Subject: Teaching rover with an arm, 1,000 a year

Hello,

We run robotics courses for universities and technical colleges. We need an indoor mecanum rover with a five-joint robot arm, on which students learn mapping, driving and picking. We expect to ship 1,000 a year.

It must drive at 0.5 m/s or more, sideways too. Classroom floors are poor, so all four wheels must keep their grip when one stands 10 mm higher or lower than the rest. Students will back it into door frames at full speed.

The arm lifts 300 g at up to 380 mm from its shoulder, in front of the rover, and can set it down beside the rover. It picks our 30 mm practice cubes off the floor, and must also grip things 50 mm wide.

With the arm upright, the rover has to stand in a locker 360 mm long, 290 mm wide and 750 mm high. One person carries it, so 6 kg at most. It should run for an hour on a charge. Our chargers give 12.6 V and 2 A through a 5.5 × 2.5 mm plug.

Our course software fixes the equipment:
- Jetson Nano computer, M2.5 holes at 86 × 58 mm
- RPLIDAR A1 scanner, which must see ahead and to both sides
- DaBai DCW depth camera, two M3 threads 40 mm apart, carried on the arm; its picture must stay upright when the gripper rolls
- 7 inch touchscreen, 165 mm wide, M3 threads at 150 × 93 mm, facing a student behind the rover
- round six-microphone board, 76 mm across

Our accessories bolt to 4 mm holes on a 32 × 16 mm grid, at the front and the rear.

Rooms are dry and heated. Our technicians must be able to change the battery, and reach every plug of the motor and servo electronics, without taking the arm off.

Regards,
Head of Laboratory Equipment

---

**What the brief comes down to**

Three cases size the rover. The first is 300 g held far out on the arm, which loads the shoulder and tips the body. The second is an uneven floor, because a mecanum wheel that hangs free spoils sideways driving. The third is a rear wheel hitting a door frame. I take 150 N for that blow, an estimate still to be tested.

**Four wheels that all touch**

A rigid chassis stands on three wheels as soon as one floor point is off. Four sprung wheels would follow the floor, but the body would sway whenever the arm moves. I fix the front motors to the chassis and hang both rear motors in a carrier that rocks about a lengthwise pivot. It swings 4.8° each way before its lip lands under the chassis' top. With the rollers touching 12 mm inboard the track is 193 mm, and 193 × sin 4.8° gives 16 mm between the rear wheels, against the 10 mm asked.

The price is that only the front axle resists roll. The controller therefore limits where the arm may take a load.

The pivot runs in two flanged ball bearings with centres 19 mm apart. The blow acts 108.5 mm off the centreline: 150 × 0.1085 = 16.3 N·m, or about 860 N on each bearing, rated 1,270 N static. Carrier and hanger are 3.04 mm plate for this load.

Backing straight into a frame should not call on that strength. The bumper on the chassis' tail is as wide as the rover, and its 20 mm of foam is hit first. Without it the screen would be, 25 mm before the wheels. Pressed flat, the foam still keeps the frame 8.5 mm off the screen. The bumper's sheet begins 9 mm above the middle of the upper accessory holes, so they stay free.

**Wheels and drive**

Each wheel has nine rollers at 45° and rolls on a 97 mm circle. The controller caps the wheels at 110 rpm, which gives π × 0.097 × 110/60 = 0.56 m/s; more would make the door-frame blow harder. The 1:56 gearmotors could reach 177 rpm on 12 V. A 1:90 gear, with 110 rpm on 12 V, would drop to 0.56 × 10/12 = 0.47 m/s on a pack at 10 V. Each gearmotor is rated 0.37 N·m, so four push with 4 × 0.37/0.0485 = 31 N. Accelerating 5 kg at 1 m/s² takes 5 N.

**The arm above the scanner**

The scanner needs the front of the deck, and so does the arm. With the arm at the rear, over the computer 83 mm behind the rover's middle, the nose is 237 mm ahead of its base. With the hand pointing straight down at a cube, two 129.5 mm links reach only about 245 mm forward, since the upper arm goes no lower than level. The cube's middle could then lie only 8 mm ahead of the nose, less than half its width. I put the arm on a hood over the scanner, just behind its spinning head and 26 mm ahead of the middle. The same reach then ends 117 mm beyond the nose.

The shoulder stands 229 mm above the floor. The hood's sides are cut away at the beam's height from the front to 29 mm behind the scanner's axis, so it sees ahead and past square on both sides. It is blind to the rear.

**A turntable that spares its servo**

Bolting the arm to the base servo's horn would put the whole tipping moment, about 2.7 N·m, on the servo's small output shaft. A 40 × 62 × 12 mm ball bearing takes it instead. The servo drives the hub through a floating slider with crossed slots, which tolerates 1 mm of offset and passes torque only. Its play costs about 0.6°, nearly 5 mm at the gripper.

**Torque, joint by joint**

With the arm level, the payload sits 421 mm from the shoulder: 0.3 × 9.81 × 0.421 = 1.24 N·m. The arm's own 0.67 kg, centred about 225 mm out, adds 1.48 N·m. The shoulder servo is rated 2.45 N·m and stalls at 3.43 N·m, so 2.7 N·m is a short lift only. At 380 mm, with the straight arm raised, it needs 0.9 × 2.72 = 2.45 N·m, which leaves no margin.

The elbow needs about 1.6 N·m and the wrist pitch about 0.7 N·m, from the same servo. These servos have a horn on both sides, so each yoke is held at two cheeks. If the driven horn takes all the torque, its four M2 screws on a 7 mm radius carry 2.7/(4 × 0.007) = 96 N each.

**Hand and camera**

Each finger rides on a 30 mm crank and a pair of parallel followers, so the pads stay parallel from shut to 55 mm open. Simple pivoting jaws would meet a 50 mm object at a slant. Two toothed cranks share one servo. On a 30 mm cube its rated 1.4 N·m gives 1.4/(2 × 0.0247) = 28 N a finger; 300 g needs about 3 N at a friction of 0.5.

The camera is bracketed to the wrist ahead of the roll joint, so it pitches with the hand but does not roll. It stands 54.5 mm off the roll axis, so that the gripper's servo passes under it.

**Sheet for the body, moulds for the wheels**

At 1,000 a year, a moulded body would need several large tools. Laser-cut and bent 5052-H32 needs none and takes changes easily. Chassis, deck, hood, bumper and yokes are 1.9 mm; link lids and battery strap are 1.52 mm. An M4 thread cut in 1.9 mm has under three turns, so clinch nuts carry the threads.

Wheels are different: 36,000 rollers and 8,000 flanges a year pay for moulds. Flanges and centres are PA6-GF30, and rollers are TPU over PA6 cores. Pin holes are drilled in a jig, since at 45° they do not lie in the mould's direction. Gripper plates are 6061-T6, laser-cut, with the pivots of cranks and followers reamed. Pivot parts, couplings and bushes are turned.

**Power and leads**

Six stalled servos at 3 A, four stalled motors at 3.2 A and 4 A for the computers make 35 A. The 11.1 V, 6 Ah pack has a 40 A protection board. Six fuses divide the supply, so a blown drive fuse leaves the computer running. The main switch cuts every drive; there is no separate emergency stop. Whether the courses need one is still to be asked of the buyer.

The servo and camera leads run up the arm's right side, clipped on both sides of each pitch joint with a free bow between. A loop behind the hood takes up the base's turning.

**Building it and getting back in**

The chassis gets its front motors, then the finished rear axle and the bumper. The deck is built aside with scanner, computer, hood sides and screen, and screwed down. Wheels, turntable and arm follow, from the base out. The control board hangs under the deck, with its plugs facing down through a 110 × 100 mm hatch in the chassis' top. The battery tray lies below the hatch and goes in last, on four screws.

**Check against the brief**

- Locker: met. The rover is 354 mm long with its bumper, 260 mm wide and about 662 mm high with the arm upright.
- Mass, 6 kg: met on paper. The budget is 4.8 kg; a tally of the pieces gives about 5.2 kg. To be weighed.
- Speed: to be tested. On a pack at 10 V the motors still reach 177 × 10/12 = 147 rpm unloaded, and stall at 0.76 N·m. At the capped 110 rpm each has 0.76 × (1 − 110/147) = 0.19 N·m left, or 16 N for all four, against the 5 N for accelerating. What the rollers lose sideways is to be measured.
- Uneven floor: the axle's swing is enough, 16 mm against 10. Grip is to be tested: with a load held out sideways, the lighter front wheel keeps only about 2 N. So the controller draws the load in before it drives, and its limits are set for the 3° that a 10 mm step gives.
- Door frame: to be tested. At 0.56 m/s, 5.2 kg bring 0.8 J, which the bumper's foam takes up in 11 mm if its force rises evenly to 150 N; the test must show whether it does. The bumper sits lower than the rover's centre of gravity, so the test must also show that the screen doesn't nod into the frame. Sideways or askew, a wheel can still be hit. There the weak spot is the gearmotor's 6 mm shaft: 150 N at 32 mm gives about 225 MPa. A wheel has under 5 mm of tread to give, not 11 mm of foam, so its blow may pass 150 N. That force has to be worked out, with the shaft's yield strength and the load on bearings and carrier; if they fail, the wheels need a guard.
- 300 g at 380 mm: missed, as the shoulder manages short lifts only. At 350 mm the straight arm needs 350/421 × 2.72 = 2.26 N·m, only 8% under the rating on estimated weights, and that too asks for rests between lifts. Level links with a dipped hand need more, so that pose has to be worked out. To hold at 380 mm, the shoulder needs a stronger servo. Its make, its fit between bracket and yoke, and the leads, plugs and fuse to suit its current have to be worked out.
- Setting down at the side: limited, and to be tested. On a level floor the full payload could go out to 250 mm from the base's axis at 90°. With a front wheel on a 10 mm step, the body slants by 3°. Body, arm and load are 4.5 kg, centred about 150 mm up, so this costs 4.5 × 9.81 × 0.15 × sin 3° = 0.35 N·m, and the bumper's weight behind the rear axle costs 0.04 N·m more. Arm and payload bring 2.72/0.421 = 6.5 N·m per metre of reach, which makes 60 mm less. So at full payload the controller allows 190 mm at 90°, and the full reach only up to 45° from straight ahead; past 45° the empty arm keeps to 300 mm. Beyond that the body leans on to the carrier's stop and lifts a front wheel. These limits are estimates. The wheels end 130 mm from the base's axis, so at 190 mm a 50 mm thing clears them by 35 mm.
- Cubes off the floor, 50 mm grip: met. The hand points straight down 90 mm ahead of the nose, and opens 55 mm.
- One hour: to be tested. The pack holds 67 Wh, so the average draw may be 67 W.
- Charger, equipment and accessory grid: met. A 5.5 × 2.5 mm socket and a 3 A fuse lead the 2 A to the pack, which is full at 12.6 V. Holes are at 86 × 58 mm for the computer, 40 mm for the camera and 150 × 93 mm for the screen; the 76 mm microphone board has 79 mm of room. Nose and tail have 4.2 mm holes at 32 × 16 mm.
- Scanner's view and upright picture: met. The hood is open to 29 mm behind the scanner's axis, and the camera's bracket doesn't turn with the roll joint.
- Service: met. Four screws free the tray, and the hatch opens to every plug: their middles span 94 × 69 mm, within its 110 × 100 mm.

The model below still lacks the stronger shoulder servo; I hold back its release until that is in and the tests above are passed.

design.py (build123d, millimetres) builds the pieces and their assembly, and ends with product, the parts list, where each made piece names the folder of its shop programs. Its other words: bodies: what moves as one, the first standing still; joins: how the copies of a body hold; joints: a tree, each at 0 in the pose drawn; stops: copies that meet at the end of a range; loops: pins that close a linkage; couples: gears, screws, belts and cables; rolls: how it runs on the floor; cables: drawn only; order: each copy with the way it comes from, and how far; show: about six seconds of the product at work; along: threaded on before the wire is fixed; yearly: how many are made in a year; spec: the ratings, loads, sizes and flows of such a product; drives: what moves each axis; tools: tool points with their payload. Part 1 of 4:

FILE: design.py
"""A mecanum rover with a five-joint bus-servo arm. The nose points to -y, the rover's left side is +x."""

from math import acos, cos, radians, sin, sqrt, tan

from build123d import *


# Stock and holes
SHEET, THIN, PLATE, THICK = 1.9, 1.52, 3.04, 4.76  # the stock gauges nearest 2, 1.5, 3 and 5 mm
BEND = 2 * SHEET  # outside radius, on an inside radius of one thickness
M2, M25, M3, M4, M8 = 2, 2.5, 3, 4, 8
CLEAR = {M2: 2.3, M25: 2.8, M3: 3.4, M4: 4.5}
GRID_HOLE, CABLE_SLOT = 4.2, (26, 12)
LEAD_SLOT, GROMMET_WALL, GROMMET_LIP = (40, 16), 1, 1.5
CLINCH_HOLE, CLINCH_BODY, CLINCH_SHANK = {M25: 4.2, M3: 4.2, M4: 5.4}, {M25: (6.3, 1.5), M3: (6.3, 1.5), M4: (7.9, 2)}, 0.9  # self-clinching nuts
USB_A, MICRO_USB, MICRO_TONGUE = (12.5, 7, 4.5), (5.5, 7.5, 2.6), (5, 6.9, 1.9)  # the opening for a USB-A plug; a micro-USB B socket, and the opening in it
SIDES = (1, -1)

# Wheels
WHEEL_R, WHEELBASE, TRACK = 48.5, 195, 217
ROLLERS, ROLLER_CIRCLE, ROLLER_SLANT, ROLLER_PHASE = 9, 39.75, 45, 180
TREAD_HALF, TREAD_END_R, TREAD_ROUND, CORE_HALF, CORE_R, COLLAR_R = 20.3, 6.4, 1, 21.9, 3.9, 4.5
PIN_D, PIN_LENGTH, PIN_SOCKET, CORE_BORE = 3, 50, 2, 3.2
KNURL_D, KNURL_ROOT, KNURL_LENGTH, KNURL_TEETH = 3.08, 2.8, 3.2, 12
LUG_IN, LUG_OUT, LUG_R, LUG_ROOT, LUG_HEEL = 22.3, 25.8, 4.6, -10.5, (-6.5, 5.5)
LUG_CROWN = 3.2  # flatter than a half round, so that the lugs stay 1.6 mm inside the rolling circle
WHEEL_FACE = (LUG_OUT + LUG_R) * sin(radians(ROLLER_SLANT))
VALLEY_R, VALLEY_ANGLE, WHEEL_WALL = 35.5, 48, 2.5
DRUM_R, DRUM_BORE_R, DRUM_DRAFT, DISH_R = 29.3, 26.2, 0.3, 32.5
SPOKES, CENTRE_R, CENTRE_RING, CENTRE_WALL, CENTRE_FACE, SPOKE_UNDER, SPOKE_TOP = 5, 26, 20.5, 1.7, 17.3, 6, 18
SPOKE_WIDTH, SPOKE_GROOVE, FORK, FORK_RIB, FORK_FLOOR = 4.8, (6.8, 11.6, 1.4), ((12.5, 2.6), (23, 7.8)), 1.5, 9.5
CAP_R, CAP_TOP, CAP_BORE, HUB_R, HUB_END, HUB_FLOOR, HUB_SEAT = 5.4, 14, 8.6, 8.5, -7.5, 2.5, 5.5
WHEEL_BOSS_CIRCLE, WHEEL_BOSS_D, WHEEL_BOSS_END, WHEEL_PILOT = 17.5, 5.6, -0.8, 2.3
GATE_ANGLE, GATE_RELIEF_D, GATE_RELIEF_DEPTH = 108, 6, 0.6  # where the flanges meet, a pocket in each takes the other's sprue stub
COUPLING_AF, COUPLING_LENGTH, COUPLING_BORE, COUPLING_THREAD, SET_SCREW_AT, SHAFT_FIT = 12, 33, 13.4, 10, 7.5, 0.02

# JGB37-520 gearmotor: 37 mm gearbox, six M3 on a 31 mm circle, 6 mm D-shaft
GEARBOX_D, GEARBOX_LENGTH, MOTOR_D, MOTOR_LENGTH, ENCODER_D, ENCODER_LENGTH = 37, 24, 33, 23, 35, 16
SHAFT_OFFSET, MOTOR_CIRCLE, BOSS_D, BOSS_LENGTH, SHAFT_D, SHAFT_LENGTH, SHAFT_FLAT, FLAT_LENGTH = 7, 15.5, 12, 6, 6, 21, 2.5, 12

# Chassis, heights above the axles
HALF_WIDTH, NOSE_Y, NOSE_TOP_Y, TAIL_Y = 72.5, -154, -142.5, 150
CHASSIS_TOP, CHASSIS_BOTTOM, NOSE_KNEE, CORNER_GAP, MOTOR_LOBE = 39, -10.5, 25, 0.5, 21
GRID_PITCH, GRID_Z, NOSE_SLOT = (32, 16), 5, (20, 4)
ARCH_WIDTH, ARCH_TOP, ARCH_R = 61, 34, 3
SIDE_VENT_Y, SIDE_VENT_Z, SIDE_VENT = -3, 14, (24, 35, 5)  # between the slots, their length, their width
SIDE_HOLE_Y, SIDE_HOLES_Z = 23.5, (13.5, 29.5)
FLOOR_LENGTH, FLOOR_FLANGE, FLOOR_SCREW_PITCH, FLOOR_SCREW_Z = 74, 16, 49, 9
FLOOR_LIP, FLOOR_PLAY = 30, 0.1  # the lips stand fore and aft of the battery
DECK_POST, DECK_POSTS_FRONT, DECK_POSTS_REAR = 30, (64, -78.5), (45, 131)
TOP_SLOT_X, TOP_SLOT_Y, TOP_SLOT = (28, 38, 48), 92, (42, 5)
HATCH, HATCH_Y, HATCH_R = (110, 100), -18, 8  # the control board's plugs and fuses are reached through it from below
BATTERY, STRAP_WIDTH, STRAP_FOOT, STRAP_SCREW_X = (68, 55, 37), 30, 15, 45
FOAM, FOAM_GAP = (STRAP_WIDTH, 30, 3), 2  # the pads in the strap are squeezed by a third
BATTERY_PLUGS_X, BATTERY_PLUGS_Z, BATTERY_PLUGS = (0, -22), 20, ((15.6, 8, 8.2), (7.5, 8, 5.8))  # XT60 outlet, and the charge inlet
SPEAKER, SPEAKER_Y, SPEAKER_SCREW_X, SOUND_CARD, SOUND_CARD_Y = (70, 30, 14), -112, 39.5, (46, 18, 8), -80
BUMPER_HALF, BUMPER_REACH, BUMPER_HEIGHTS = 126, 30, (22, 38, 60)  # lower edge, shelf and upper edge; even with its foam pressed flat it reaches past the screen
BUMPER_SCREWS, BUMPER_PAD = ((20, 28), (60, 28)), (260, 20, 20)

# Rear pendulum, measured forward from the carrier's web
CARRIER_Y, CARRIER_R, CARRIER_WEB_HALF, PENDULUM_TRAVEL = 72.5, 20, 15, 4.8
CARRIER_LIP_HALF, CARRIER_LIP, CARRIER_NOTCH_R = 64.5, 17, 3  # the lip runs out to the cheeks' bends
PIVOT_D, PIVOT_FLANGE_D, PIVOT_FLANGE, PIVOT_CIRCLE, PIVOT_SHOULDER_D = 10, 30, 4, 11, 12.5
PIVOT_SHOULDER, PIVOT_NUT, PIVOT_END, PIVOT_RELIEF = 7, 32, 44, (6.2, 2)
PIVOT_BEARING, BEARING_FLANGE = (10, 22, 6), (25, 1.5)  # F6900ZZ, 1270 N static
FLOATING_BORE, PIVOT_FLOAT = 22.02, 0.3  # the front bearing slides in its seat, and its flange stands clear of the housing
HOUSING_D, HOUSING_FLANGE_D, HOUSING_FLANGE, HOUSING_CIRCLE, HOUSING_BORE, SLEEVE_D, SLEEVE_BORE = 27, 42, 4, 17.5, 21.99, 13, 10.2
HANGER_AT, HANGER_HALF, HANGER_FLANGE, HANGER_SCREWS_X, HANGER_SCREW_Y = 8, 45, 24, (15, 38), 15

# Deck, heights above the chassis
DECK_TOP, DECK_FRONT, DECK_REAR, DECK_GAP, DECK_CHAMFER = DECK_POST + SHEET, -143.5, 152, 0.4, 10
TRIANGLES, TRIANGLE_FIRST, TRIANGLE_PITCH, TRIANGLE_BASE, TRIANGLE_LOW, TRIANGLE_HIGH = 13, -124.5, 20.45, 25.5, 8.5, 22.4
FRONT_SLOT, FRONT_SLOT_X, FRONT_SLOT_Z, FRONT_SLOT_PITCH = (20, 4), 52, 14.5, 8
DISPLAY_WINDOW, DISPLAY_Z, DISPLAY_SCREW = (33, 11.5), 17.3, (8, 8)
SOCKET_BAY, SWITCH_BAY, SWITCH_CUTOUT, SOCKET_D = 3, 4, (19.2, 12.9), 8  # bays of the right wall
DECK_LONG_SLOT, DECK_LONG_SLOT_AT = (64, 3), (21, 74)
DECK_SLOT, DECK_REAR_SLOT_Y = (46, 26), 128
DECK_VENT = (30, 44)  # under the lidar and the hub
BOARD, BOARD_CORNER, BOARD_HOLES, BOARD_HOLE_D, BOARD_Y, BOARD_POST = (104, 80, 1.6), 3, (96, 72), 2.7, -28, 10
HOST, HOST_HOLES, HOST_Y, HOST_POST = (100, 80, 1.6), (86, 58), 83.5, 20  # a Jetson Nano's carrier board
HOST_FRONT = -33
HOST_PORTS = {  # x, the shell's width, depth and height, the opening's width and height, and the heights of its tiers
    "supply": (39, (9, 14, 11), (6, 6), (8,)),
    "HDMI": (22, (17, 17, 17), (14, 4.5), (5.5, 14)),  # under the DisplayPort
    "left USB": (3, (14.5, 17, 15.5), USB_A[::2], (5.5, 13.5)),
    "right USB": (-14, (14.5, 17, 15.5), USB_A[::2], (5.5, 13.5)),
    "network": (-31, (16, 17, 13.5), (11.7, 8), (8,)),
    "micro-USB": (-44, (7.5, 8, 2.6), MICRO_TONGUE[1:], (2.9,)),
}
DONGLE = (15, 9, 7)  # USB-A radio sticks
HUB, HUB_HOLES, HUB_Y, HUB_POST = (76, 70, 1.6), (58, 58), 92, 8
HUB_PORT, HUB_PORT_PITCH, HUB_INLET = (14.5, 14, 7), 20, (10, 10, -4)
HUB_PORTS = ("uplink", "screen", "camera", "microphone", "lidar", "sound card", "Wi-Fi", "gamepad")  # two each at the rear, right, front and left

# Lidar, RPLIDAR A1, heights above the deck
LIDAR_Y, LIDAR_R, LIDAR_BASE, LIDAR_PLATFORM, LIDAR_HEAD = -101.5, 35, 1.6, (26.5, 31.5), (32, 55.5)
LIDAR_LEGS, LIDAR_LEG_R, LIDAR_MOTOR_Y, LIDAR_EYE = ((28, -28), (-28, -28), (20, 42), (-20, 42)), 2.6, 48, 47.3
LIDAR_SWITCH, LIDAR_SWITCHES, LIDAR_SOCKET_X, LIDAR_SOCKETS_Y = (8.8, 4, 3.6), ((-6, -27.5), (8.5, -27.5)), 23, (6, 29)
LIDAR_CHIPS = ((-14, -22, 3, 1.6, 1), (-9, -17, 7, 5, 1.5), (4, -18, 3, 3, 2), (9, -20, 3, 1.6, 2.2), (17, -19, 2, 1.2, 1))  # place and size
LIDAR_PORT = (-LIDAR_R, -12, LIDAR_BASE + MICRO_USB[2] / 2)  # the mouth of the adapter's micro-USB socket
LIDAR_PLUG, PLUG_NOSE, PLUG_ROOM = (11, 20, 7), 5.5, 1.5  # its angled plug lies in a window of the deck and a notch of the hood's foot

# Hood, heights above the deck
ARM_Y, RING_SCREW_PITCH, LOWER_POST, UPPER_POST = -26, 48, 40, 16
HOOD_UNDER = LOWER_POST + PLATE + UPPER_POST
HOOD_X, HOOD_KNEE, HOOD_FOOT_X, HOOD_FLANGE_X, HOOD_TOP_X = 56, 45, 40, 32, 41
HOOD_FRONT, HOOD_REAR, HOOD_FOOT_REAR, VISOR_Y, VISOR_DROP = -138.5, 14, -2, -72, 7.5
HOOD_NOSE, HOOD_HEEL = ((VISOR_Y, 40), (-125.5, 30.5), (HOOD_FRONT, 18.5)), ((HOOD_FOOT_REAR, 20.5), (HOOD_REAR, 40.5))
HOOD_WINDOWS = (
    ((-117, 19.4), (-72, 19.4), (-73, 25), (-113.5, 22.6)),
    ((-67, 19.4), (-49.5, 19.4), (-57.5, 27), (-68.3, 25)),
    ((-41.7, 19.5), (-26, 37.2), (-44.5, 37.2), (-52, 29.6)),
)
HOOD_FOOT_SCREW_X, HOOD_FOOT_SCREWS_Y, HOOD_SCREW_X, HOOD_SCREWS_Y = 46.3, (-133.5, -10), 36.8, (-134, 8)
VISOR_RELIEF = (8, 2.7)  # length and drop of the visor's front corner, past which a driver reaches the foot screw
HOOD_VENT_Y, HOOD_VENT, HOOD_ARROW_Y = -88, (30, 46, 6.5), -128

# Rear cover and microphone array, heights above the deck
COVER_X, COVER_KNEE, COVER_UNDER, COVER_FOOT_X, COVER_FLANGE_X, COVER_TOP_X = 67, 50, 63.5, 50.5, 41, 53.5
COVER_FRONT, COVER_REAR, COVER_FOOT_FRONT, COVER_FOOT_REAR = 56, 142, 46, 138
COVER_STEP_FRONT, COVER_STEP_REAR, COVER_GAP_Y, COVER_GAP = (34.5, 42.5), (21.5, 26.5), (67, 131.5), 3.5
COVER_WINDOWS = (
    ((54, 17), (69, 17), (54, 25.5)),
    ((73.5, 20), (78, 25), (68, 34.7), (59, 33), (55.3, 30)),
    ((82.5, 27), (85, 28), (128.5, 30.6), (130.5, 35), (76, 35)),
)
COVER_FOOT_SCREW_X, COVER_FOOT_SCREWS_Y, COVER_SCREW_X, COVER_SCREWS_Y = 56.5, (51, 128), 46, (62, 137)
COVER_SLOT, COVER_SLOT_Y, COVER_VENTS, COVER_VENT_Y, COVER_VENT_PITCH = (50, 18), 112, (32, 26, 20, 14), 66, 6
MIC_Y, MIC_R, MIC_HEIGHT, MIC_WALL, MIC_OPENING, MIC_NOSE, MIC_CORNER = 99, 42, 24, 2, 51, (23.5, 48.5), 2.5
MIC_WINGS, MIC_WING_HEIGHT, MIC_SCREWS, MIC_FOOT, MIC_BOSSES, MIC_BOSS_D = (109, 56), 17, (98, 47), 11, (81, 47), 7
MIC_BAND, MIC_STEP = 6, 0.3
MIC_PORTS, MIC_PORT, MIC_BOARD_R, MIC_BOARD_TOP, MIC_POST_CIRCLE = 6, (8, 5), 38, 17, 32

# Screen: s runs up its face from the lower edge, n toward the viewer behind the rover
SCREEN, SCREEN_Y, SCREEN_Z, SCREEN_TILT, SCREEN_BACK = (165, 100, 5.5), 171.5, 65.5, 25, -10  # 7 inch panel
SCREEN_POST, SCREEN_SCREW_X, SCREEN_SCREWS_S, SCREEN_LOW, SCREEN_HIGH = 5, 75, (0, 93), -8, 101
DRIVER_PLATE, DRIVER_S, DRIVER_SCREWS, DRIVER_POST = (86, 67, 1.6), 65.5, (75, 54), 4
SCREEN_SOCKET_X, SCREEN_SOCKETS = 38, {"supply": (46, 3.5, 8), "touch": (57, 3.5, 8), "HDMI": (74, 5.6, 15)}  # s, width, length; they open forward, clear of the wing
WING_X, WING_SLOT, WING_SLOT_X, WING_SLOT_S, WING_SLOT_PITCH, WING_HOLE = 50, (18, 4.2), 66, 66, 12, (58.5, 96.5)
STAND_HALF, STAND_LEG, STAND_TOP_S, STAND_BAR_S, STAND_KNEE_S, STAND_SILL = 68, 20, 26, 11, -25, 16
STAND_SCREW_X, STAND_HOLES_S, STAND_FOOT_Y, STAND_FOOT_SCREWS = 62.5, (18, 10.3, 2.6, -5), 139, ((61, 145), (40, 145))

# Standard servo, 40 x 20 mm with lugs at 48 x 10 mm; its shaft is z, the case's top z = 0
SERVO, SERVO_SHAFT_IN, SERVO_LUG, SERVO_LUG_HOLES, SERVO_HORN_TOP = (40, 20, 38), 10, (54, -9.5, -7), (48, 10), 8
HORN_D, HORN_HUB_D, HORN_CIRCLE, HORN_T, SPLINE_D = 20, 9, 7, 2.5, 6
# Double-shaft servo of the pitch joints, and the small servo of the wrist
PITCH_SERVO_T, PITCH_SHELL, PITCH_SCREW_Y, PITCH_SCREWS_Z, PITCH_HORN_T = 20.14, 16.6, 7.5, (-14.5, -28.5), 3.5
ROLL_SERVO, ROLL_SHAFT_IN, ROLL_SCREW_X, ROLL_SCREWS_Y, ROLL_WINDOW = (26.2, 35.2, 24), 11, 11.3, (-7, -19), (21, 15, -21)
ROLL_CROSS_SLOT = (21, 5.5)

# Turntable, on a 6908 ball bearing
TURN_BEARING, RING_SEAT, RING_D, RING_BOSS_D, RING_BLEND, RETAINER_D, RETAINER_BORE, DISC_D = (40, 62, 12), 62.02, 67, 7, 2.5, 75, 55, 53
TURN_SHIELD, PIVOT_SHIELD, SHIELD_RECESS, RING_HEIGHT = 57, 19.4, 0.3, 11.9
TURN_HUB_FLANGE, TURN_HUB_POCKET, TURN_HUB_CIRCLE = (45, 2), (35, 6), 15.5
SLIDER_D, SLIDER_PLAY, SLIDER_FLOAT, SLIDER_FIXING, DOG, DOG_CIRCLE, DOG_PRESS = 32, 0.05, 1, 11.5, (4, 12), 13, 0.02  # Oldham coupling to the base servo
SERVO_PLATE = (58, -29, 40)  # width, front and rear edge
SHOULDER_Z, BRACKET_HALF, BRACKET_TOP, BRACKET_NOTCH, DISC_SCREW_ANGLE = 229, 10.5, -11.5, 14, 13

# Arm: z runs along each link from its joint, x along the joint
SHOULDER_ANGLE, ELBOW_ANGLE, WRIST_ANGLE = -45, 90, 75
LINK, LINK_HALF, LINK_R, LINK_END, LINK_FOOT_X, NECK_SLOT = 129.5, 20.5, 16, 143.5, 8.5, 10
YOKE_HALF, YOKE_KNEE, YOKE_WEB, YOKE_WEB_HALF, YOKE_HOLE = 26.7, 27.3, 41.3, 20, 8
YOKE_SCREWS, YOKE_SPARES = (27, 20), (17.4, 24.6)
FORK_PLAY, HORN_LEAD = 0.15, 0.8  # each cheek of a yoke or the shoulder bracket slides on with this play, and its screws draw it in
LINK_SCREW_Y, LINK_SCREWS_Z, LINK_SLOT, LINK_SLOT_Z = 10, (49.5, 86.5), (26, 5.5), 69
LID_GAP, LID_FLANGE, LID_FLANGE_END, LID_NOTCH_D = 0.2, 12, 95, 19
LID_PLAY = 0.3  # on each side of a lid, for the scatter of its two bends; its screws draw the flanges out
LID_SLOT, LID_SLOT_Z, LID_ARROW_Z = (36.5, 3.2), 80.5, 56
LID_WINDOW = ((19, 108.5), (15, 112), (15, 118.5), (7, 118.5), (7, 130.5), (15, 130.5), (19, 134))
WRIST_KNEE, WRIST_WEB, WRIST_WEB_HALF, WRIST_WEB_Y, WRIST_SCREW = 42, 57, 15.5, 24, (8.6, 19)
CAMERA, CAMERA_SCREW_X, CAMERA_BRACKET = (89.8, 24.6, 25), 20, (25, 13, 40, 67)  # DaBai DCW
CAMERA_Y = 54.5  # high enough for the gripper's servo to pass 1.5 mm under it at the end of the wrist's roll
CAMERA_WINDOW, CAMERA_VENTS, CAMERA_VENT_PITCH, CAMERA_VENT, CAMERA_VENT_Z = (81.5, 17), 20, 3.15, (9, 1.4), 9.5
CAMERA_SEAM, CAMERA_NOTCH, CAMERA_SOCKET_X, CAMERA_PINHOLE_X = 2, (37, 7), -41, 36
CAMERA_LENSES = ((20, 0, 11), (-20, 0, 11), (0, 0, 7), (7.5, 0, 5.5), (-9, 2.8, 3), (-9, -2.2, 4))

# Gripper: y runs along the tool from the wrist joint, z is square to the fingers
ROLL_HORN_TOP, MOUNT_DISC, MOUNT_TONGUE, MOUNT_LENGTH, MOUNT_SCREW = 62, 3, 3, 13.5, (5, 71.5)
MODULE, TEETH, SECTOR_TEETH, SECTOR_START, BACKLASH = 1.5, 19, 7, 160, 0.25
CRANK_X, CRANK_Y, CRANK, CRANK_ANGLE, CRANK_R = MODULE * TEETH / 2, 88, 30, 37, 4.5
FOLLOWER_X, FOLLOWER_Y, FOLLOWER_R, FOLLOWER_WAIST, PIVOT_BORE = 5, 107.8, 3.6, 4.2, 4.63
BUSH_D, BUSH_BORE, BUSH_LENGTH, CRANK_BUSH_LENGTH = 4.5, 3.1, 3.4, 4.5
HORN_PILOT, CRANK_SCREW_FIT = 20.1, 3.1  # both reamed: the palm centres the horn, and its screws the driving crank
PALM = ((10, 67.5), (10, 74.5), (26, 74.5), (32.5, 80), (32.5, 96), (26, 101.5), (9, 101.5), (9, 112), (-9, 112), (-9, 101.5), (-24.5, 96), (-24.5, 80), (-10, 74.5), (-10, 67.5))
SPACER, FINGER_X, FINGER_WIDTH, FINGER_NECK, FINGER_END = 9.5, -10.5, 4.6, 33, 50
PAD_X, PAD_START, PAD_FLAT, PAD_END, PAD_WALL = -16.3, 39, 45, 56, 1.2

# Harness: nylon P-clips and screw-mount ties, a few tenths smaller than the leads that they grip
CLIP_BORE, SMALL_CLIP_BORE, CLIP_WALL, CLIP_WIDTH, CLIP_REACH, CLIP_POST = 8, 7, 1, 8, LINK_SCREW_Y, 10
TIE_BORE, TIE_WIDTH, TIE_REACH, TIE_EYE = 2.2, 3, 7, 7
DECK_CLIP, DECK_CLIP_POST, EAR_SCREW, EAR_WIDTH, EAR_SLANT = (-28, 39), 25, (21, -26), 10, 35
LID_TIE_Z, WRIST_CLIP_Z, WRIST_TIE = 97, 34, (7, -10)  # the wrist's tie stands on the yoke's right slope
FUSE_HOLDER, FUSE_HOLDER_AT, FUSE_CAP, FUSE_TAB, FUSE_LEAD_PITCH = (22, 28, 12), (26, -8), 16, (10, 2), 10  # in the charge lead

# Supply and loads: a wheel motor at its rated torque (3.2 A stalled), a stalled servo, and hub and host at their most
VOLTS, MOTOR_AMPS, SERVO_AMPS, HUB_AMPS, HOST_AMPS = 11.1, 1.3, 3, 2.5, 3

# Heights and places that follow
CHASSIS_Z = WHEEL_R + CHASSIS_TOP
DECK_Z = CHASSIS_Z + DECK_TOP
HOOD_Z = DECK_Z + HOOD_UNDER + SHEET
TURNTABLE_Z = HOOD_Z + TURN_BEARING[2]
COVER_Z = DECK_Z + COVER_UNDER + SHEET
WALL_X, LID_HALF = HALF_WIDTH - SHEET, LINK_HALF - SHEET - LID_PLAY
WING_N = SCREEN_BACK - SCREEN_POST - SHEET
ROLL_TOP, CRANK_Z = ROLL_HORN_TOP - WRIST_WEB + SHEET, SERVO_HORN_TOP - SERVO_LUG[2] - SPACER
RING_SCREW_CIRCLE = RING_SCREW_PITCH / sqrt(2)
HORN_FACE, BRACKET_X, DRIVER_N = YOKE_HALF - SHEET - FORK_PLAY, LINK_HALF + FORK_PLAY, SCREEN_BACK - DRIVER_POST - DRIVER_PLATE[2]
PIVOT_HEADROOM = CHASSIS_TOP - SHEET - SHAFT_OFFSET
CARRIER_LIP_TOP = (PIVOT_HEADROOM - CARRIER_LIP_HALF * sin(radians(PENDULUM_TRAVEL))) / cos(radians(PENDULUM_TRAVEL))
HOUSING_LENGTH, HOUSING_SPIGOT = PIVOT_NUT - PIVOT_SHOULDER - 2 * BEARING_FLANGE[1] - PIVOT_FLOAT, HANGER_AT + PLATE - PIVOT_SHOULDER - BEARING_FLANGE[1]
PIVOT_JOURNAL_END, SLEEVE_LENGTH = PIVOT_NUT - 0.3, PIVOT_NUT - PIVOT_SHOULDER - 2 * PIVOT_BEARING[2]
TURN_HUB_TOP = TURN_BEARING[2] - 0.15  # the hub ends short, so that the disc clamps the inner ring
SCREEN_PLANE = Plane((0, SCREEN_Y, SCREEN_Z), (-1, 0, 0), (0, cos(radians(SCREEN_TILT)), sin(radians(SCREEN_TILT))))
ROLLER_PLANE = Plane((ROLLER_CIRCLE, 0, 0), (1, 0, 0), (0, sin(radians(ROLLER_SLANT)), cos(radians(ROLLER_SLANT))))
WRIST_SLOPE = Plane((-YOKE_HALF, 0, WRIST_KNEE), (YOKE_HALF - WRIST_WEB_HALF, 0, WRIST_WEB - WRIST_KNEE), (WRIST_KNEE - WRIST_WEB, 0, YOKE_HALF - WRIST_WEB_HALF))
ON_BASE = (Align.CENTER, Align.CENTER, Align.MIN)
UNDER_TOP = (Align.CENTER, Align.CENTER, Align.MAX)
INWARD = (Align.MIN, Align.CENTER, Align.CENTER)


# Sketching aids
def at_x(x):
    return Plane.YZ.offset(x)


def at_y(y):
    """Drawn in x and z; it extrudes toward -y."""
    return Plane.XZ.offset(-y)


def at_z(z):
    return Plane.XY.offset(z)


def mirrored(*points):
    return [(side * x, y) for x, y in points for side in SIDES]


def lengthwise(*points):
    """The outline that is symmetric about x, from the points of its one side."""
    return [(x, -y) for x, y in points] + list(points[::-1])


def corners(size, y=0, x=0):
    return [(x + a * size[0] / 2, y + b * size[1] / 2) for b in SIDES for a in SIDES]


def circle_of(radius, count, start=0, x=0, y=0):
    return [(x + radius * cos(radians(start + 360 * k / count)), y + radius * sin(radians(start + 360 * k / count))) for k in range(count)]


def outline(points, radius=0, plane=Plane.XY):
    """A polygon with its corners rounded."""
    with BuildSketch(plane) as sketch:
        Polygon(*points, align=None)
        if radius:
            fillet(sketch.vertices(), radius)
    return sketch.sketch


def bent_section(plane, points, thickness=SHEET):
    """The section of a bent sheet. points are the corners of one face, and the metal lies to their left."""
    face = [Vector(p) for p in points]
    ways = [(b - a).normalized() for a, b in zip(face, face[1:])]
    lefts = [Vector(-w.Y, w.X) for w in [ways[0], *ways, ways[-1]]]
    back = [p + (a + b) * (thickness / (1 + a.dot(b))) for p, a, b in zip(face, lefts, lefts[1:])]
    with BuildSketch(plane) as sketch:
        Polygon(*face, *back[::-1], align=None)
        for k in range(1, len(face) - 1):
            outside, inside = (face[k], back[k]) if ways[k - 1].cross(ways[k]).Z > 0 else (back[k], face[k])
            fillet(sketch.vertices().sort_by_distance(outside)[0], 2 * thickness)
            fillet(sketch.vertices().sort_by_distance(inside)[0], thickness)
    return sketch.sketch


def holes(plane, points, diameter, depth=SHEET):
    """Drills the part in hand, depth to each side of the plane."""
    with BuildSketch(plane) as sketch:
        with Locations(*points):
            Circle(diameter / 2)
    extrude(sketch.sketch, depth, both=True, mode=Mode.SUBTRACT)


def turned(profile, mode=Mode.ADD):
    """Revolves (radius, z) points about z, into the part in hand."""
    revolve(outline(profile, plane=Plane.XZ), Axis.Z, mode=mode)


def block(x, y, z, mode=Mode.ADD):
    """A box between pairs of limits, in the part in hand."""
    with Locations((sum(x) / 2, sum(y) / 2, sum(z) / 2)):
        Box(abs(x[1] - x[0]), abs(y[1] - y[0]), abs(z[1] - z[0]), mode=mode)


def rod(diameter, z0, z1, points=((0, 0),), mode=Mode.ADD):
    """Upright cylinders from z0 to z1, in the part in hand."""
    with Locations(*[(x, y, (z0 + z1) / 2) for x, y in points]):
        Cylinder(diameter / 2, abs(z1 - z0), mode=mode)


def twin_vent(span, length, width):
    """Two slots."""
    with BuildSketch() as sketch:
        with GridLocations(span, 0, 2, 1):
            RectangleRounded(width, length, 2)
    return sketch.sketch


def arrow(y, way):
    return outline([(0, y), (-5, y - 6 * way), (5, y - 6 * way)], 0.8)


def plug_room(pull=0):
    """The opening round the lidar's plug, with room to pull it so far"""
    with BuildSketch() as sketch:
        with Locations((LIDAR_PORT[0] - (LIDAR_PLUG[0] + pull) / 2, LIDAR_Y + LIDAR_PORT[1] - PLUG_NOSE + LIDAR_PLUG[1] / 2)):
            RectangleRounded(LIDAR_PLUG[0] + pull + 2 * PLUG_ROOM, LIDAR_PLUG[1] + 4 * PLUG_ROOM, 2)
    return sketch.sketch


def motor_holes(y=0):
    """The gearbox face's pattern about a shaft at (y, 0), with a slot through which the shaft comes up."""
    with BuildSketch() as sketch:
        with Locations((y, 0)):
            Circle(BOSS_D / 2 + 0.1)
            Rectangle(SHAFT_D + 0.6, MOTOR_LOBE, align=(Align.CENTER, Align.MAX))
        with Locations(*circle_of(MOTOR_CIRCLE, 6, 0, y, SHAFT_OFFSET)):
            Circle(CLEAR[M3] / 2)
    return sketch.sketch


# Chassis
def make_chassis():
    """One folded box: top, sides, sloped nose and tail. It carries the front motors."""
    shoulder, narrow, wide = CHASSIS_TOP - BEND - 1.2, HALF_WIDTH - BEND - 0.7, WALL_X - CORNER_GAP
    knee, brow = Vector(NOSE_Y, NOSE_KNEE), Vector(NOSE_TOP_Y, CHASSIS_TOP)
    side_start, side_end, rear_axle = NOSE_TOP_Y + 3, TAIL_Y - BEND - 1, WHEELBASE / 2
    with BuildPart() as chassis:
        extrude(bent_section(at_x(0), [(TAIL_Y, CHASSIS_BOTTOM), (TAIL_Y, CHASSIS_TOP), brow, knee, (NOSE_Y, CHASSIS_BOTTOM)]), narrow, both=True)
        extrude(bent_section(at_x(0), [brow + (knee - brow).normalized() * 4, knee, (NOSE_Y, CHASSIS_BOTTOM)]), wide, both=True)
        block((-wide, wide), (TAIL_Y - SHEET, TAIL_Y), (CHASSIS_BOTTOM, shoulder))
        extrude(bent_section(at_y(side_end), [(HALF_WIDTH, shoulder - 1), (HALF_WIDTH, CHASSIS_TOP), (-HALF_WIDTH, CHASSIS_TOP), (-HALF_WIDTH, shoulder - 1)]), side_end - side_start)
        walls = at_x(WALL_X), at_x(-HALF_WIDTH)
        with BuildSketch(*walls):
            add(outline([(NOSE_Y + CORNER_GAP, CHASSIS_BOTTOM), (TAIL_Y, CHASSIS_BOTTOM), (TAIL_Y, shoulder), (NOSE_TOP_Y - 3.5, shoulder), (NOSE_Y + CORNER_GAP, NOSE_KNEE)], 1))
            with Locations((-WHEELBASE / 2, SHAFT_OFFSET)):
                Circle(MOTOR_LOBE)
        extrude(amount=SHEET)
        with BuildSketch(*walls):
            add(motor_holes(-WHEELBASE / 2))
            with Locations((rear_axle, ARCH_TOP)):
                RectangleRounded(ARCH_WIDTH, CHASSIS_TOP + 20, ARCH_R, align=(Align.CENTER, Align.MAX))
            with Locations((SIDE_VENT_Y, SIDE_VENT_Z)):
                add(twin_vent(*SIDE_VENT))
            with Locations(*[(SIDE_VENT_Y + y, z) for y, z in mirrored(*[(SIDE_HOLE_Y, z) for z in SIDE_HOLES_Z])]):
                Circle(GRID_HOLE / 2)
            with Locations(*[(SIDE_VENT_Y + y, z) for y, z in mirrored((31.5, 31.5), (31.5, 7.5))]):
                Circle(CLEAR[M25] / 2)
            with Locations(*[(SIDE_VENT_Y + side * FLOOR_SCREW_PITCH / 2, CHASSIS_BOTTOM + FLOOR_SCREW_Z) for side in SIDES]):
                Circle(CLEAR[M4] / 2)
        extrude(amount=SHEET, mode=Mode.SUBTRACT)
        fillet(chassis.edges().filter_by(Axis.X).filter_by(lambda e: abs(e.center().Z - CHASSIS_BOTTOM) + abs(abs(e.center().Y - rear_axle) - ARCH_WIDTH / 2) < 0.01), ARCH_R)
        with BuildSketch(at_y(NOSE_Y + SHEET), at_y(TAIL_Y)):
            with Locations((0, GRID_Z)):
                SlotOverall(*NOSE_SLOT, rotation=90)
                with GridLocations(*GRID_PITCH, 4, 2):
                    Circle(GRID_HOLE / 2)
        extrude(amount=SHEET, mode=Mode.SUBTRACT)
        top = at_z(CHASSIS_TOP)
        with BuildSketch(top):
            with Locations((0, HATCH_Y)):
                RectangleRounded(*HATCH, HATCH_R)
            with Locations((0, rear_axle)):
                SlotOverall(*LEAD_SLOT)
            with Locations(*mirrored(*[(x, TOP_SLOT_Y) for x in TOP_SLOT_X])):
                SlotOverall(*TOP_SLOT, rotation=90)
        extrude(amount=-SHEET, mode=Mode.SUBTRACT)
        holes(top, mirrored(DECK_POSTS_FRONT), CLINCH_HOLE[M4])
        holes(at_y(TAIL_Y), mirrored(*BUMPER_SCREWS), CLINCH_HOLE[M4])
        holes(top, mirrored((SPEAKER_SCREW_X, SPEAKER_Y)), CLINCH_HOLE[M3])
        holes(top, mirrored(DECK_POSTS_REAR, *[(x, CARRIER_Y - HANGER_AT - HANGER_SCREW_Y) for x in HANGER_SCREWS_X]), CLEAR[M4])
    return chassis.part


def make_floor():
    """The battery's tray, screwed between the chassis sides"""
    half, lip = WALL_X - FLOOR_PLAY, BATTERY[1] / 2 + SHEET + 0.5
    with BuildPart() as floor:
        extrude(bent_section(at_y(0), [(-half, FLOOR_FLANGE), (-half, 0), (half, 0), (half, FLOOR_FLANGE)]), FLOOR_LENGTH / 2, both=True)
        for side in SIDES:
            block((-FLOOR_LIP / 2 - 2, FLOOR_LIP / 2 + 2), (side * (lip - BEND - 1), side * FLOOR_LENGTH), (0, SHEET), Mode.SUBTRACT)
        extrude(bent_section(at_x(0), [(-lip, FLOOR_FLANGE), (-lip, 0), (lip, 0), (lip, FLOOR_FLANGE)]), FLOOR_LIP / 2, both=True)
        holes(at_x(0), mirrored((FLOOR_SCREW_PITCH / 2, FLOOR_SCREW_Z)), CLINCH_HOLE[M4], HALF_WIDTH)
        holes(at_z(0), mirrored((STRAP_SCREW_X, 0)), CLINCH_HOLE[M3])
    return floor.part


def make_battery_strap():
    """A hat section that holds the pack on the floor between three foam pads"""
    half, top = BATTERY[0] / 2 + FOAM_GAP, BATTERY[2] + FOAM_GAP
    with BuildPart() as strap:
        extrude(bent_section(at_y(0), [(-half - STRAP_FOOT, 0), (-half, 0), (-half, top), (half, top), (half, 0), (half + STRAP_FOOT, 0)], THIN), STRAP_WIDTH / 2, both=True)
        holes(at_z(0), mirrored((STRAP_SCREW_X, 0)), CLEAR[M3])
    return strap.part


def make_bumper():
    """A shelf on the chassis' tail, above the accessory holes, with its rear edge turned up for the foam; its origin is on the tail, at the axles' height"""
    (low, shelf, top), face = BUMPER_HEIGHTS, BUMPER_REACH - SHEET
    with BuildPart() as bumper:
        extrude(bent_section(at_x(0), [(face, top), (face, shelf), (0, shelf), (0, low)]), BUMPER_HALF, both=True)
        for side in SIDES:  # no flange beside the wheels
            block((side * HALF_WIDTH, side * (BUMPER_HALF + 1)), (-1, BEND + 1), (low - 1, shelf + 1), Mode.SUBTRACT)
        fillet(bumper.edges().filter_by(Axis.Y).group_by(Axis.Z)[-1], 5)
        holes(at_y(0), mirrored(*BUMPER_SCREWS), CLEAR[M4])
    return bumper.part


def make_deck():
    """The upper tray, with trussed sides and the display's window in front."""
    shoulder, narrow, middle = DECK_TOP - BEND - 1, HALF_WIDTH - BEND - 0.7, (TRIANGLE_LOW + TRIANGLE_HIGH) / 2
    with BuildPart() as deck:
        extrude(bent_section(at_x(0), [(DECK_REAR, DECK_TOP), (DECK_FRONT, DECK_TOP), (DECK_FRONT, DECK_GAP)]), narrow, both=True)
        block((CORNER_GAP - WALL_X, WALL_X - CORNER_GAP), (DECK_FRONT, DECK_FRONT + SHEET), (DECK_GAP, shoulder))
        extrude(bent_section(at_y(DECK_REAR), [(HALF_WIDTH, shoulder - 1), (HALF_WIDTH, DECK_TOP), (-HALF_WIDTH, DECK_TOP), (-HALF_WIDTH, shoulder - 1)]), DECK_REAR - DECK_FRONT - BEND - 1)
        for wall, taken in ((at_x(WALL_X), ()), (at_x(-HALF_WIDTH), (SOCKET_BAY, SWITCH_BAY, SWITCH_BAY + 1))):
            with BuildSketch(wall):
                Polygon((DECK_FRONT, DECK_GAP + 2), (DECK_FRONT + 2, DECK_GAP), (DECK_REAR - DECK_CHAMFER, DECK_GAP), (DECK_REAR, DECK_CHAMFER), (DECK_REAR, shoulder), (DECK_FRONT + 2, shoulder), (DECK_FRONT, shoulder - 2), align=None)
                for bay in sorted(set(range(TRIANGLES)) - set(taken)):
                    y = TRIANGLE_FIRST + bay * TRIANGLE_PITCH
                    base, tip = (TRIANGLE_LOW, TRIANGLE_HIGH + 0.3) if bay % 2 else (TRIANGLE_HIGH, TRIANGLE_LOW - 0.3)
                    add(outline([(y - TRIANGLE_BASE / 2, base), (y + TRIANGLE_BASE / 2, base), (y, tip)], 0.8), mode=Mode.SUBTRACT)
                if taken:
                    with Locations((TRIANGLE_FIRST + SOCKET_BAY * TRIANGLE_PITCH, middle)):
                        Circle(SOCKET_D / 2 + 0.1, mode=Mode.SUBTRACT)
                    with Locations((TRIANGLE_FIRST + (SWITCH_BAY + 0.5) * TRIANGLE_PITCH, middle)):
                        Rectangle(*SWITCH_CUTOUT, mode=Mode.SUBTRACT)
            extrude(amount=SHEET)
        with BuildSketch(at_y(DECK_FRONT)):
            with Locations((0, FRONT_SLOT_Z)):
                with GridLocations(2 * FRONT_SLOT_X, FRONT_SLOT_PITCH, 2, 3):
                    SlotOverall(*FRONT_SLOT)
            with Locations((0, DISPLAY_Z)):
                RectangleRounded(*DISPLAY_WINDOW, 0.6)
        extrude(amount=-SHEET, mode=Mode.SUBTRACT)
        holes(at_y(DECK_FRONT), mirrored(DISPLAY_SCREW), CLEAR[M4])
        top = at_z(DECK_TOP)
        with BuildSketch(top):
            with Locations(*mirrored(DECK_SLOT)):
                SlotOverall(*CABLE_SLOT, rotation=90)
            with Locations((0, DECK_REAR_SLOT_Y)):
                SlotOverall(*LEAD_SLOT)
            with Locations((0, LIDAR_Y + 10), (0, HUB_Y)):
                RectangleRounded(*DECK_VENT, 6)
            with Locations(*mirrored(DECK_LONG_SLOT_AT)):
                SlotOverall(*DECK_LONG_SLOT, rotation=90)
            add(plug_room(MICRO_USB[0]))
        extrude(amount=-SHEET, mode=Mode.SUBTRACT)
        holes(top, mirrored(DECK_POSTS_FRONT, *STAND_FOOT_SCREWS, (HOOD_FOOT_SCREW_X, HOOD_FOOT_SCREWS_Y[1]), (COVER_FOOT_SCREW_X, COVER_FOOT_SCREWS_Y[1])), CLEAR[M4])
        holes(top, mirrored(DECK_POSTS_REAR, (HOOD_FOOT_SCREW_X, HOOD_FOOT_SCREWS_Y[0]), (COVER_FOOT_SCREW_X, COVER_FOOT_SCREWS_Y[0])), CLINCH_HOLE[M4])
        holes(top, corners((RING_SCREW_PITCH, RING_SCREW_PITCH), ARM_Y) + [DECK_CLIP], CLINCH_HOLE[M3])
        holes(top, corners(BOARD_HOLES, BOARD_Y) + corners(HOST_HOLES, HOST_Y) + corners(HUB_HOLES, HUB_Y), CLINCH_HOLE[M25])
        holes(top, [(x, LIDAR_Y + y) for x, y in LIDAR_LEGS], CLEAR[M25])
    return deck.part

# Rear pendulum
def make_carrier():
    """A channel with both rear motors; its origin is on the pivot, at the web's front face. The ends of its lip land on the chassis' top, and so stop its swing."""
    axle, half = WHEELBASE / 2 - CARRIER_Y, WALL_X + PLATE
    with BuildPart() as carrier:
        extrude(bent_section(at_z(0), [(-half, axle), (-half, 0), (half, 0), (half, axle)], PLATE), CARRIER_WEB_HALF, both=True)
        extrude(bent_section(at_x(0), [(CARRIER_LIP, CARRIER_LIP_TOP), (0, CARRIER_LIP_TOP), (0, CARRIER_WEB_HALF)], PLATE), CARRIER_LIP_HALF, both=True)
        fillet([carrier.edges().filter_by(Axis.Y).sort_by_distance((side * CARRIER_LIP_HALF, 0, CARRIER_WEB_HALF))[0] for side in SIDES], CARRIER_NOTCH_R)
        cheeks = at_x(WALL_X), at_x(-half)
        with BuildSketch(*cheeks):
            with Locations((axle, 0)):
                Circle(CARRIER_R)
        extrude(amount=PLATE)
        with BuildSketch(*cheeks):
            with Locations((axle, -SHAFT_OFFSET)):
                add(motor_holes())
        extrude(amount=PLATE, mode=Mode.SUBTRACT)
        holes(at_y(0), [(0, 0)], PIVOT_D + 0.2, PLATE)
        holes(at_y(0), circle_of(PIVOT_CIRCLE, 4, 45), CLEAR[M3], PLATE)
    return carrier.part


def make_hanger():
    """The angle from which the pivot hangs; its origin is on the pivot, at its rear face"""
    top, low = PIVOT_HEADROOM, HOUSING_FLANGE_D / 2
    with BuildPart() as hanger:
        extrude(bent_section(at_x(0), [(0, -low), (0, top), (-HANGER_FLANGE, top)], PLATE), HANGER_HALF, both=True)
        with BuildSketch(at_y(0)):
            Polygon((low, -low), (HANGER_HALF, -low), (HANGER_HALF, top - 17), align=None)
            mirror(about=Plane.YZ)
        extrude(amount=PLATE, mode=Mode.SUBTRACT)
        holes(at_y(0), [(0, 0)], HOUSING_D + 0.2, PLATE)
        holes(at_y(0), circle_of(HOUSING_CIRCLE, 4, 45), CLEAR[M3], PLATE)
        holes(at_z(top), mirrored(*[(x, -HANGER_SCREW_Y) for x in HANGER_SCREWS_X]), CLINCH_HOLE[M4], PLATE)
    return hanger.part


def make_pivot_housing():
    """A flanged bush for two F6900 bearings: the rear one is pressed in, the front one floats"""
    length, seat, bore, body = HOUSING_LENGTH, HOUSING_SPIGOT, HOUSING_BORE / 2, HOUSING_D / 2
    loose, step = FLOATING_BORE / 2, length - PIVOT_BEARING[2]
    with BuildPart() as housing:
        turned([(bore + 0.3, 0), (body - 0.3, 0), (body, 0.3), (body, seat), (HOUSING_FLANGE_D / 2, seat), (HOUSING_FLANGE_D / 2, seat + HOUSING_FLANGE), (body, seat + HOUSING_FLANGE),
                (body, length - 0.3), (body - 0.3, length), (loose + 0.3, length), (loose, length - 0.3), (loose, step), (bore, step - 1), (bore, 0.3)])
        holes(at_z(seat), circle_of(HOUSING_CIRCLE, 4, 45), M3, HOUSING_FLANGE)
    return housing.part


def make_pivot_shaft():
    """A flanged journal, j6 in its bearings, with an M8 end; it is piloted in the carrier's web"""
    journal, end, neck = PIVOT_D / 2, PIVOT_JOURNAL_END, PIVOT_RELIEF[0] / 2
    with BuildPart() as shaft:
        turned([(0, -PLATE), (journal - 0.3, -PLATE), (journal, 0.3 - PLATE), (journal, 0), (PIVOT_FLANGE_D / 2, 0), (PIVOT_FLANGE_D / 2, PIVOT_FLANGE), (PIVOT_SHOULDER_D / 2, PIVOT_FLANGE),
                (PIVOT_SHOULDER_D / 2, PIVOT_SHOULDER), (journal, PIVOT_SHOULDER), (journal, end - 0.3), (journal - 0.3, end), (neck, end), (neck, end + PIVOT_RELIEF[1]),
                (M8 / 2, end + PIVOT_RELIEF[1]), (M8 / 2, PIVOT_END - 0.8), (M8 / 2 - 0.8, PIVOT_END), (0, PIVOT_END)])
        holes(at_z(0), circle_of(PIVOT_CIRCLE, 4, 45), M3, PIVOT_FLANGE)
    return shaft.part


def make_pivot_sleeve():
    """The spacer between the bearings' inner rings"""
    with BuildPart() as sleeve:
        rod(SLEEVE_D, 0, SLEEVE_LENGTH)
        holes(at_z(0), [(0, 0)], SLEEVE_BORE, SLEEVE_LENGTH)
    return sleeve.part


# Wheels: z is the axle and points outward, z = 0 is the wheel's middle
def make_coupling():
    """Hexagon bar between the wheel and the gearmotor's D-shaft, whose end seats in the bore"""
    with BuildPart() as coupling:
        with BuildSketch():
            RegularPolygon(COUPLING_AF / 2, 6, major_radius=False)
        extrude(amount=COUPLING_LENGTH)
        with BuildPart(mode=Mode.INTERSECT):
            turned([(0, 0), (8, 0), (8, COUPLING_LENGTH - 2), (COUPLING_AF / 2, COUPLING_LENGTH), (0, COUPLING_LENGTH)])
        bore, core = (SHAFT_D + SHAFT_FIT) / 2, 1.65
        turned([(0, 0), (bore + 0.3, 0), (bore, 0.3), (bore, COUPLING_BORE), (core, COUPLING_BORE + 0.8), (core, COUPLING_LENGTH - COUPLING_THREAD), (M4 / 2, COUPLING_LENGTH - COUPLING_THREAD),
                (M4 / 2, COUPLING_LENGTH), (0, COUPLING_LENGTH)], Mode.SUBTRACT)
        holes(at_y(-COUPLING_AF / 2), [(0, SET_SCREW_AT)], M4, COUPLING_AF / 2)
    return coupling.part


def tooth_points():
    """The corners of one tooth of a wheel's flange: root and tip of the lug on the face, its heel, and the valley before the next tooth."""
    lug = ROLLER_PLANE.offset(LUG_OUT)
    valley = Vector(*circle_of(VALLEY_R, 1, VALLEY_ANGLE)[0], WHEEL_FACE)
    return lug.from_local_coords((LUG_ROOT, -LUG_R)), lug.from_local_coords((0, -LUG_R)), lug.from_local_coords(LUG_HEEL), valley


def lug_outline():
    with BuildSketch() as lug:
        with BuildLine():
            Polyline((0, LUG_R), LUG_HEEL, (LUG_ROOT, -LUG_R), (0, -LUG_R))
            ThreePointArc((0, -LUG_R), (LUG_CROWN, 0), (0, LUG_R))
        make_face()
    return lug.sketch


def lug_planes(distance):
    return [Plane(Rot(0, 0, 360 * k / ROLLERS) * ROLLER_PLANE.offset(distance).location) for k in range(ROLLERS)]


def wheel_moulding(outer):
    """A drum and a dished saw-tooth flange with a lug for each roller."""
    root, tip, heel, valley = tooth_points()
    turns = [360 * k / ROLLERS for k in range(ROLLERS)]
    with BuildPart() as tooth:
        with BuildSketch(ROLLER_PLANE.offset(LUG_OUT)):
            add(lug_outline())
        extrude(amount=LUG_IN - LUG_OUT)
        gusset = Face(Wire.make_polygon([root, heel, valley]))
        extrude(gusset, WHEEL_WALL, dir=(0, 0, -1))
        extrude(gusset, LUG_OUT - LUG_IN, dir=-ROLLER_PLANE.z_dir)
    with BuildPart() as half:
        with BuildSketch(at_z(WHEEL_FACE)):
            Polygon(*[tuple(p.rotate(Axis.Z, a))[:2] for a in turns for p in (tip, root, valley)], align=None)
        extrude(amount=-WHEEL_WALL)
        turned([(0, 0), (DRUM_R - DRUM_DRAFT, 0), (DRUM_R, CENTRE_FACE - 1), (DISH_R + 0.7, WHEEL_FACE - WHEEL_WALL), (0, WHEEL_FACE - WHEEL_WALL)])
        with PolarLocations(0, ROLLERS):
            add(tooth.part)
        turned([(0, 0), (HUB_R + 0.1, 0), (HUB_R + 0.1, WHEEL_WALL), (DRUM_BORE_R - DRUM_DRAFT, WHEEL_WALL), (DRUM_BORE_R, CENTRE_FACE), (DISH_R, WHEEL_FACE), (0, WHEEL_FACE)], Mode.SUBTRACT)
        bosses = circle_of(WHEEL_BOSS_CIRCLE, SPOKES)
        rod(WHEEL_BOSS_D + 0.2, 0, WHEEL_WALL if outer else 0.2 - WHEEL_BOSS_END, bosses, Mode.SUBTRACT)
        holes(at_z(0), bosses, 3.2, WHEEL_WALL)
        rod(GATE_RELIEF_D, 0, GATE_RELIEF_DEPTH, circle_of(WHEEL_BOSS_CIRCLE, 1, -GATE_ANGLE), Mode.SUBTRACT)
    return half.part


def wheel_half(outer, left_hand):
    """The pins end blind in the outer half, and go in through holes in the inner half"""
    with BuildPart() as half:
        add(wheel_moulding(outer))
        with BuildSketch(*lug_planes(LUG_IN)):
            Circle(PIN_D / 2)
        extrude(amount=PIN_SOCKET if outer else LUG_OUT - LUG_IN, mode=Mode.SUBTRACT)
        if left_hand:
            mirror(about=Plane.XZ, mode=Mode.REPLACE)
    return half.part


def make_outer_flange_right():
    return wheel_half(outer=True, left_hand=False)


def make_outer_flange_left():
    return wheel_half(outer=True, left_hand=True)


def make_inner_flange_right():
    return wheel_half(outer=False, left_hand=False)


def make_inner_flange_left():
    return wheel_half(outer=False, left_hand=True)


def make_wheel_centre():
    """The grey hub with five forked spokes. Its hexagon socket takes the coupling, and its bosses dowel both flanges together."""
    (near, near_half), (far, far_half) = FORK
    groove_from, groove_to, groove = SPOKE_GROOVE
    inside, outside, under_face, height = CENTRE_RING + CENTRE_WALL, CENTRE_R - CENTRE_WALL, CENTRE_FACE - 2, SPOKE_TOP - SPOKE_UNDER
    with BuildPart() as centre:
        with BuildSketch(at_z(SPOKE_UNDER)):
            with PolarLocations(0, SPOKES):
                Polygon(*lengthwise((CAP_R - 2, SPOKE_WIDTH / 2), (near, SPOKE_WIDTH / 2), (near + 0.6, near_half + 0.3), (far, far_half)), align=None)
        extrude(amount=height, taper=0.6)
        with BuildSketch(at_z(SPOKE_TOP)):
            with PolarLocations(0, SPOKES):
                Polygon(*lengthwise((near + 2, near_half + 1 - FORK_RIB - 0.2), (far + 1, far_half + 0.5 - FORK_RIB - 0.2)), align=None)
        extrude(amount=SPOKE_TOP - FORK_FLOOR, dir=(0, 0, -1), taper=0.6, mode=Mode.SUBTRACT)
        turned([(0, CAP_TOP - 0.6), (CAP_R, CAP_TOP - 0.6), (near + 0.5, SPOKE_TOP), (0, SPOKE_TOP)], Mode.SUBTRACT)
        with BuildSketch(at_z(SPOKE_TOP)):
            with PolarLocations(0, SPOKES):
                Polygon(*lengthwise((groove_from, groove / 2), (groove_to, groove / 2)), align=None)
        extrude(amount=SPOKE_TOP - CAP_TOP + 0.5, dir=(0, 0, -1), taper=1, mode=Mode.SUBTRACT)
        turned([(CENTRE_RING - 0.15, SPOKE_UNDER), (outside - 0.15, SPOKE_UNDER), (outside - 0.1, WHEEL_WALL), (CENTRE_R - DRUM_DRAFT, WHEEL_WALL), (CENTRE_R, CENTRE_FACE), (CENTRE_RING, CENTRE_FACE)])
        turned([(inside - 0.15, SPOKE_UNDER), (outside - 0.15, SPOKE_UNDER), (outside - 0.3, under_face), (inside, under_face)], Mode.SUBTRACT)
        turned([(0, HUB_END), (HUB_R - 0.2, HUB_END), (HUB_R, SPOKE_UNDER), (HUB_R - 0.1, SPOKE_UNDER + 1.5), (CAP_R + 0.1, SPOKE_UNDER + 1.5), (CAP_R, CAP_TOP), (0, CAP_TOP)])
        with Locations(*[(x, y, WHEEL_BOSS_END) for x, y in circle_of(WHEEL_BOSS_CIRCLE, SPOKES)]):
            Cone(WHEEL_BOSS_D / 2, WHEEL_BOSS_D / 2 + 0.08, SPOKE_UNDER - WHEEL_BOSS_END, align=ON_BASE)
            Cone(WHEEL_PILOT / 2 + 0.05, WHEEL_PILOT / 2 - 0.05, FORK_FLOOR - 1.5 - WHEEL_BOSS_END, align=ON_BASE, mode=Mode.SUBTRACT)
        with BuildSketch(at_z(HUB_END)):
            RegularPolygon(COUPLING_AF / 2 + 0.13, 6, major_radius=False, rotation=30)
        extrude(amount=HUB_FLOOR - HUB_END, taper=0.6, mode=Mode.SUBTRACT)
        turned([(0, HUB_FLOOR), (CLEAR[M4] / 2, HUB_FLOOR), (CLEAR[M4] / 2, HUB_SEAT), (CAP_BORE / 2 - 0.15, HUB_SEAT), (CAP_BORE / 2, CAP_TOP), (0, CAP_TOP)], Mode.SUBTRACT)
    return centre.part


def make_roller_core():
    """The pale spool that runs on the pin."""
    with BuildPart() as core:
        half = [(CORE_R, TREAD_HALF), (COLLAR_R, TREAD_HALF), (COLLAR_R, CORE_HALF), (CORE_BORE / 2, CORE_HALF)]
        turned(half + [(r, -z) for r, z in half[::-1]])
    return core.part


def make_roller_tread():
    """A barrel moulded over the core; nine of them make up the wheel's circle."""
    with BuildPart() as tread:
        with BuildSketch(Plane.XZ) as section:
            with BuildLine():
                ThreePointArc((TREAD_END_R, -TREAD_HALF), (WHEEL_R - ROLLER_CIRCLE, 0), (TREAD_END_R, TREAD_HALF))
                Polyline((TREAD_END_R, TREAD_HALF), (CORE_R, TREAD_HALF), (CORE_R, -TREAD_HALF), (TREAD_END_R, -TREAD_HALF))
            make_face()
            fillet(section.vertices().group_by(Axis.X)[-1], TREAD_ROUND)
        revolve(axis=Axis.Z)
    return tread.part


# Hood, rear cover and screen stand: z = 0 is the deck's top
def hood_side(right):
    """A wing with foot, pierced wall, 45 degree shoulder and visor."""
    brow = HOOD_X - (HOOD_UNDER - HOOD_KNEE)
    slope = Plane((brow, 0, HOOD_UNDER), (0, 1, 0), (1, 0, 1))
    relief, drop = HOOD_FRONT + VISOR_RELIEF[0], VISOR_RELIEF[1]
    visor = [(HOOD_FRONT, -drop), (HOOD_FRONT, -20), (VISOR_Y, -20), (VISOR_Y, -VISOR_DROP), (relief + VISOR_DROP - drop, -VISOR_DROP), (relief, -drop)]
    with BuildPart() as side:
        extrude(bent_section(at_y(HOOD_REAR), [(HOOD_FOOT_X, 0), (HOOD_X, 0), (HOOD_X, HOOD_KNEE), (brow, HOOD_UNDER), (HOOD_FLANGE_X, HOOD_UNDER)]), HOOD_REAR - HOOD_FRONT)
        with BuildSketch(at_x(HOOD_FOOT_X)):
            Polygon(*HOOD_NOSE, (HOOD_FRONT, HOOD_KNEE + 3), (VISOR_Y, HOOD_KNEE + 3), align=None)
            Polygon(*HOOD_HEEL, (HOOD_REAR, 0), (HOOD_FOOT_REAR, 0), align=None)
            for window in HOOD_WINDOWS:
                add(outline(window, 0.4))
        extrude(amount=HOOD_X - HOOD_FOOT_X, mode=Mode.SUBTRACT)
        extrude(outline(visor, plane=slope), BEND, both=True, mode=Mode.SUBTRACT)
        holes(at_z(0), [(HOOD_FOOT_SCREW_X, HOOD_FOOT_SCREWS_Y[0])], CLEAR[M4])
        holes(at_z(0), [(HOOD_FOOT_SCREW_X, HOOD_FOOT_SCREWS_Y[1])], CLINCH_HOLE[M4])
        holes(at_z(HOOD_UNDER), [(HOOD_SCREW_X, y) for y in HOOD_SCREWS_Y], CLINCH_HOLE[M3])
        if right:
            mirror(about=Plane.YZ, mode=Mode.REPLACE)
            extrude(plug_room(), SHEET, mode=Mode.SUBTRACT)
    return side.part


def make_hood_left():
    return hood_side(right=False)


def make_hood_right():
    return hood_side(right=True)


def make_hood_top():
    """The plate over the lidar, on which the turntable's bearing stands."""
    with BuildPart() as top:
        with BuildSketch():
            add(outline(corners((2 * HOOD_TOP_X, 0), HOOD_FRONT)[:2] + corners((2 * HOOD_TOP_X, 0), HOOD_REAR - 1)[1:3], 2))
            with Locations((0, HOOD_VENT_Y)):
                add(twin_vent(*HOOD_VENT), mode=Mode.SUBTRACT)
            add(arrow(HOOD_ARROW_Y, -1), mode=Mode.SUBTRACT)
        extrude(amount=SHEET)
        holes(at_z(0), [(0, ARM_Y)], RETAINER_BORE)
        holes(at_z(0), corners((RING_SCREW_PITCH, RING_SCREW_PITCH), ARM_Y) + mirrored(*[(HOOD_SCREW_X, y) for y in HOOD_SCREWS_Y]), CLEAR[M3])
    return top.part
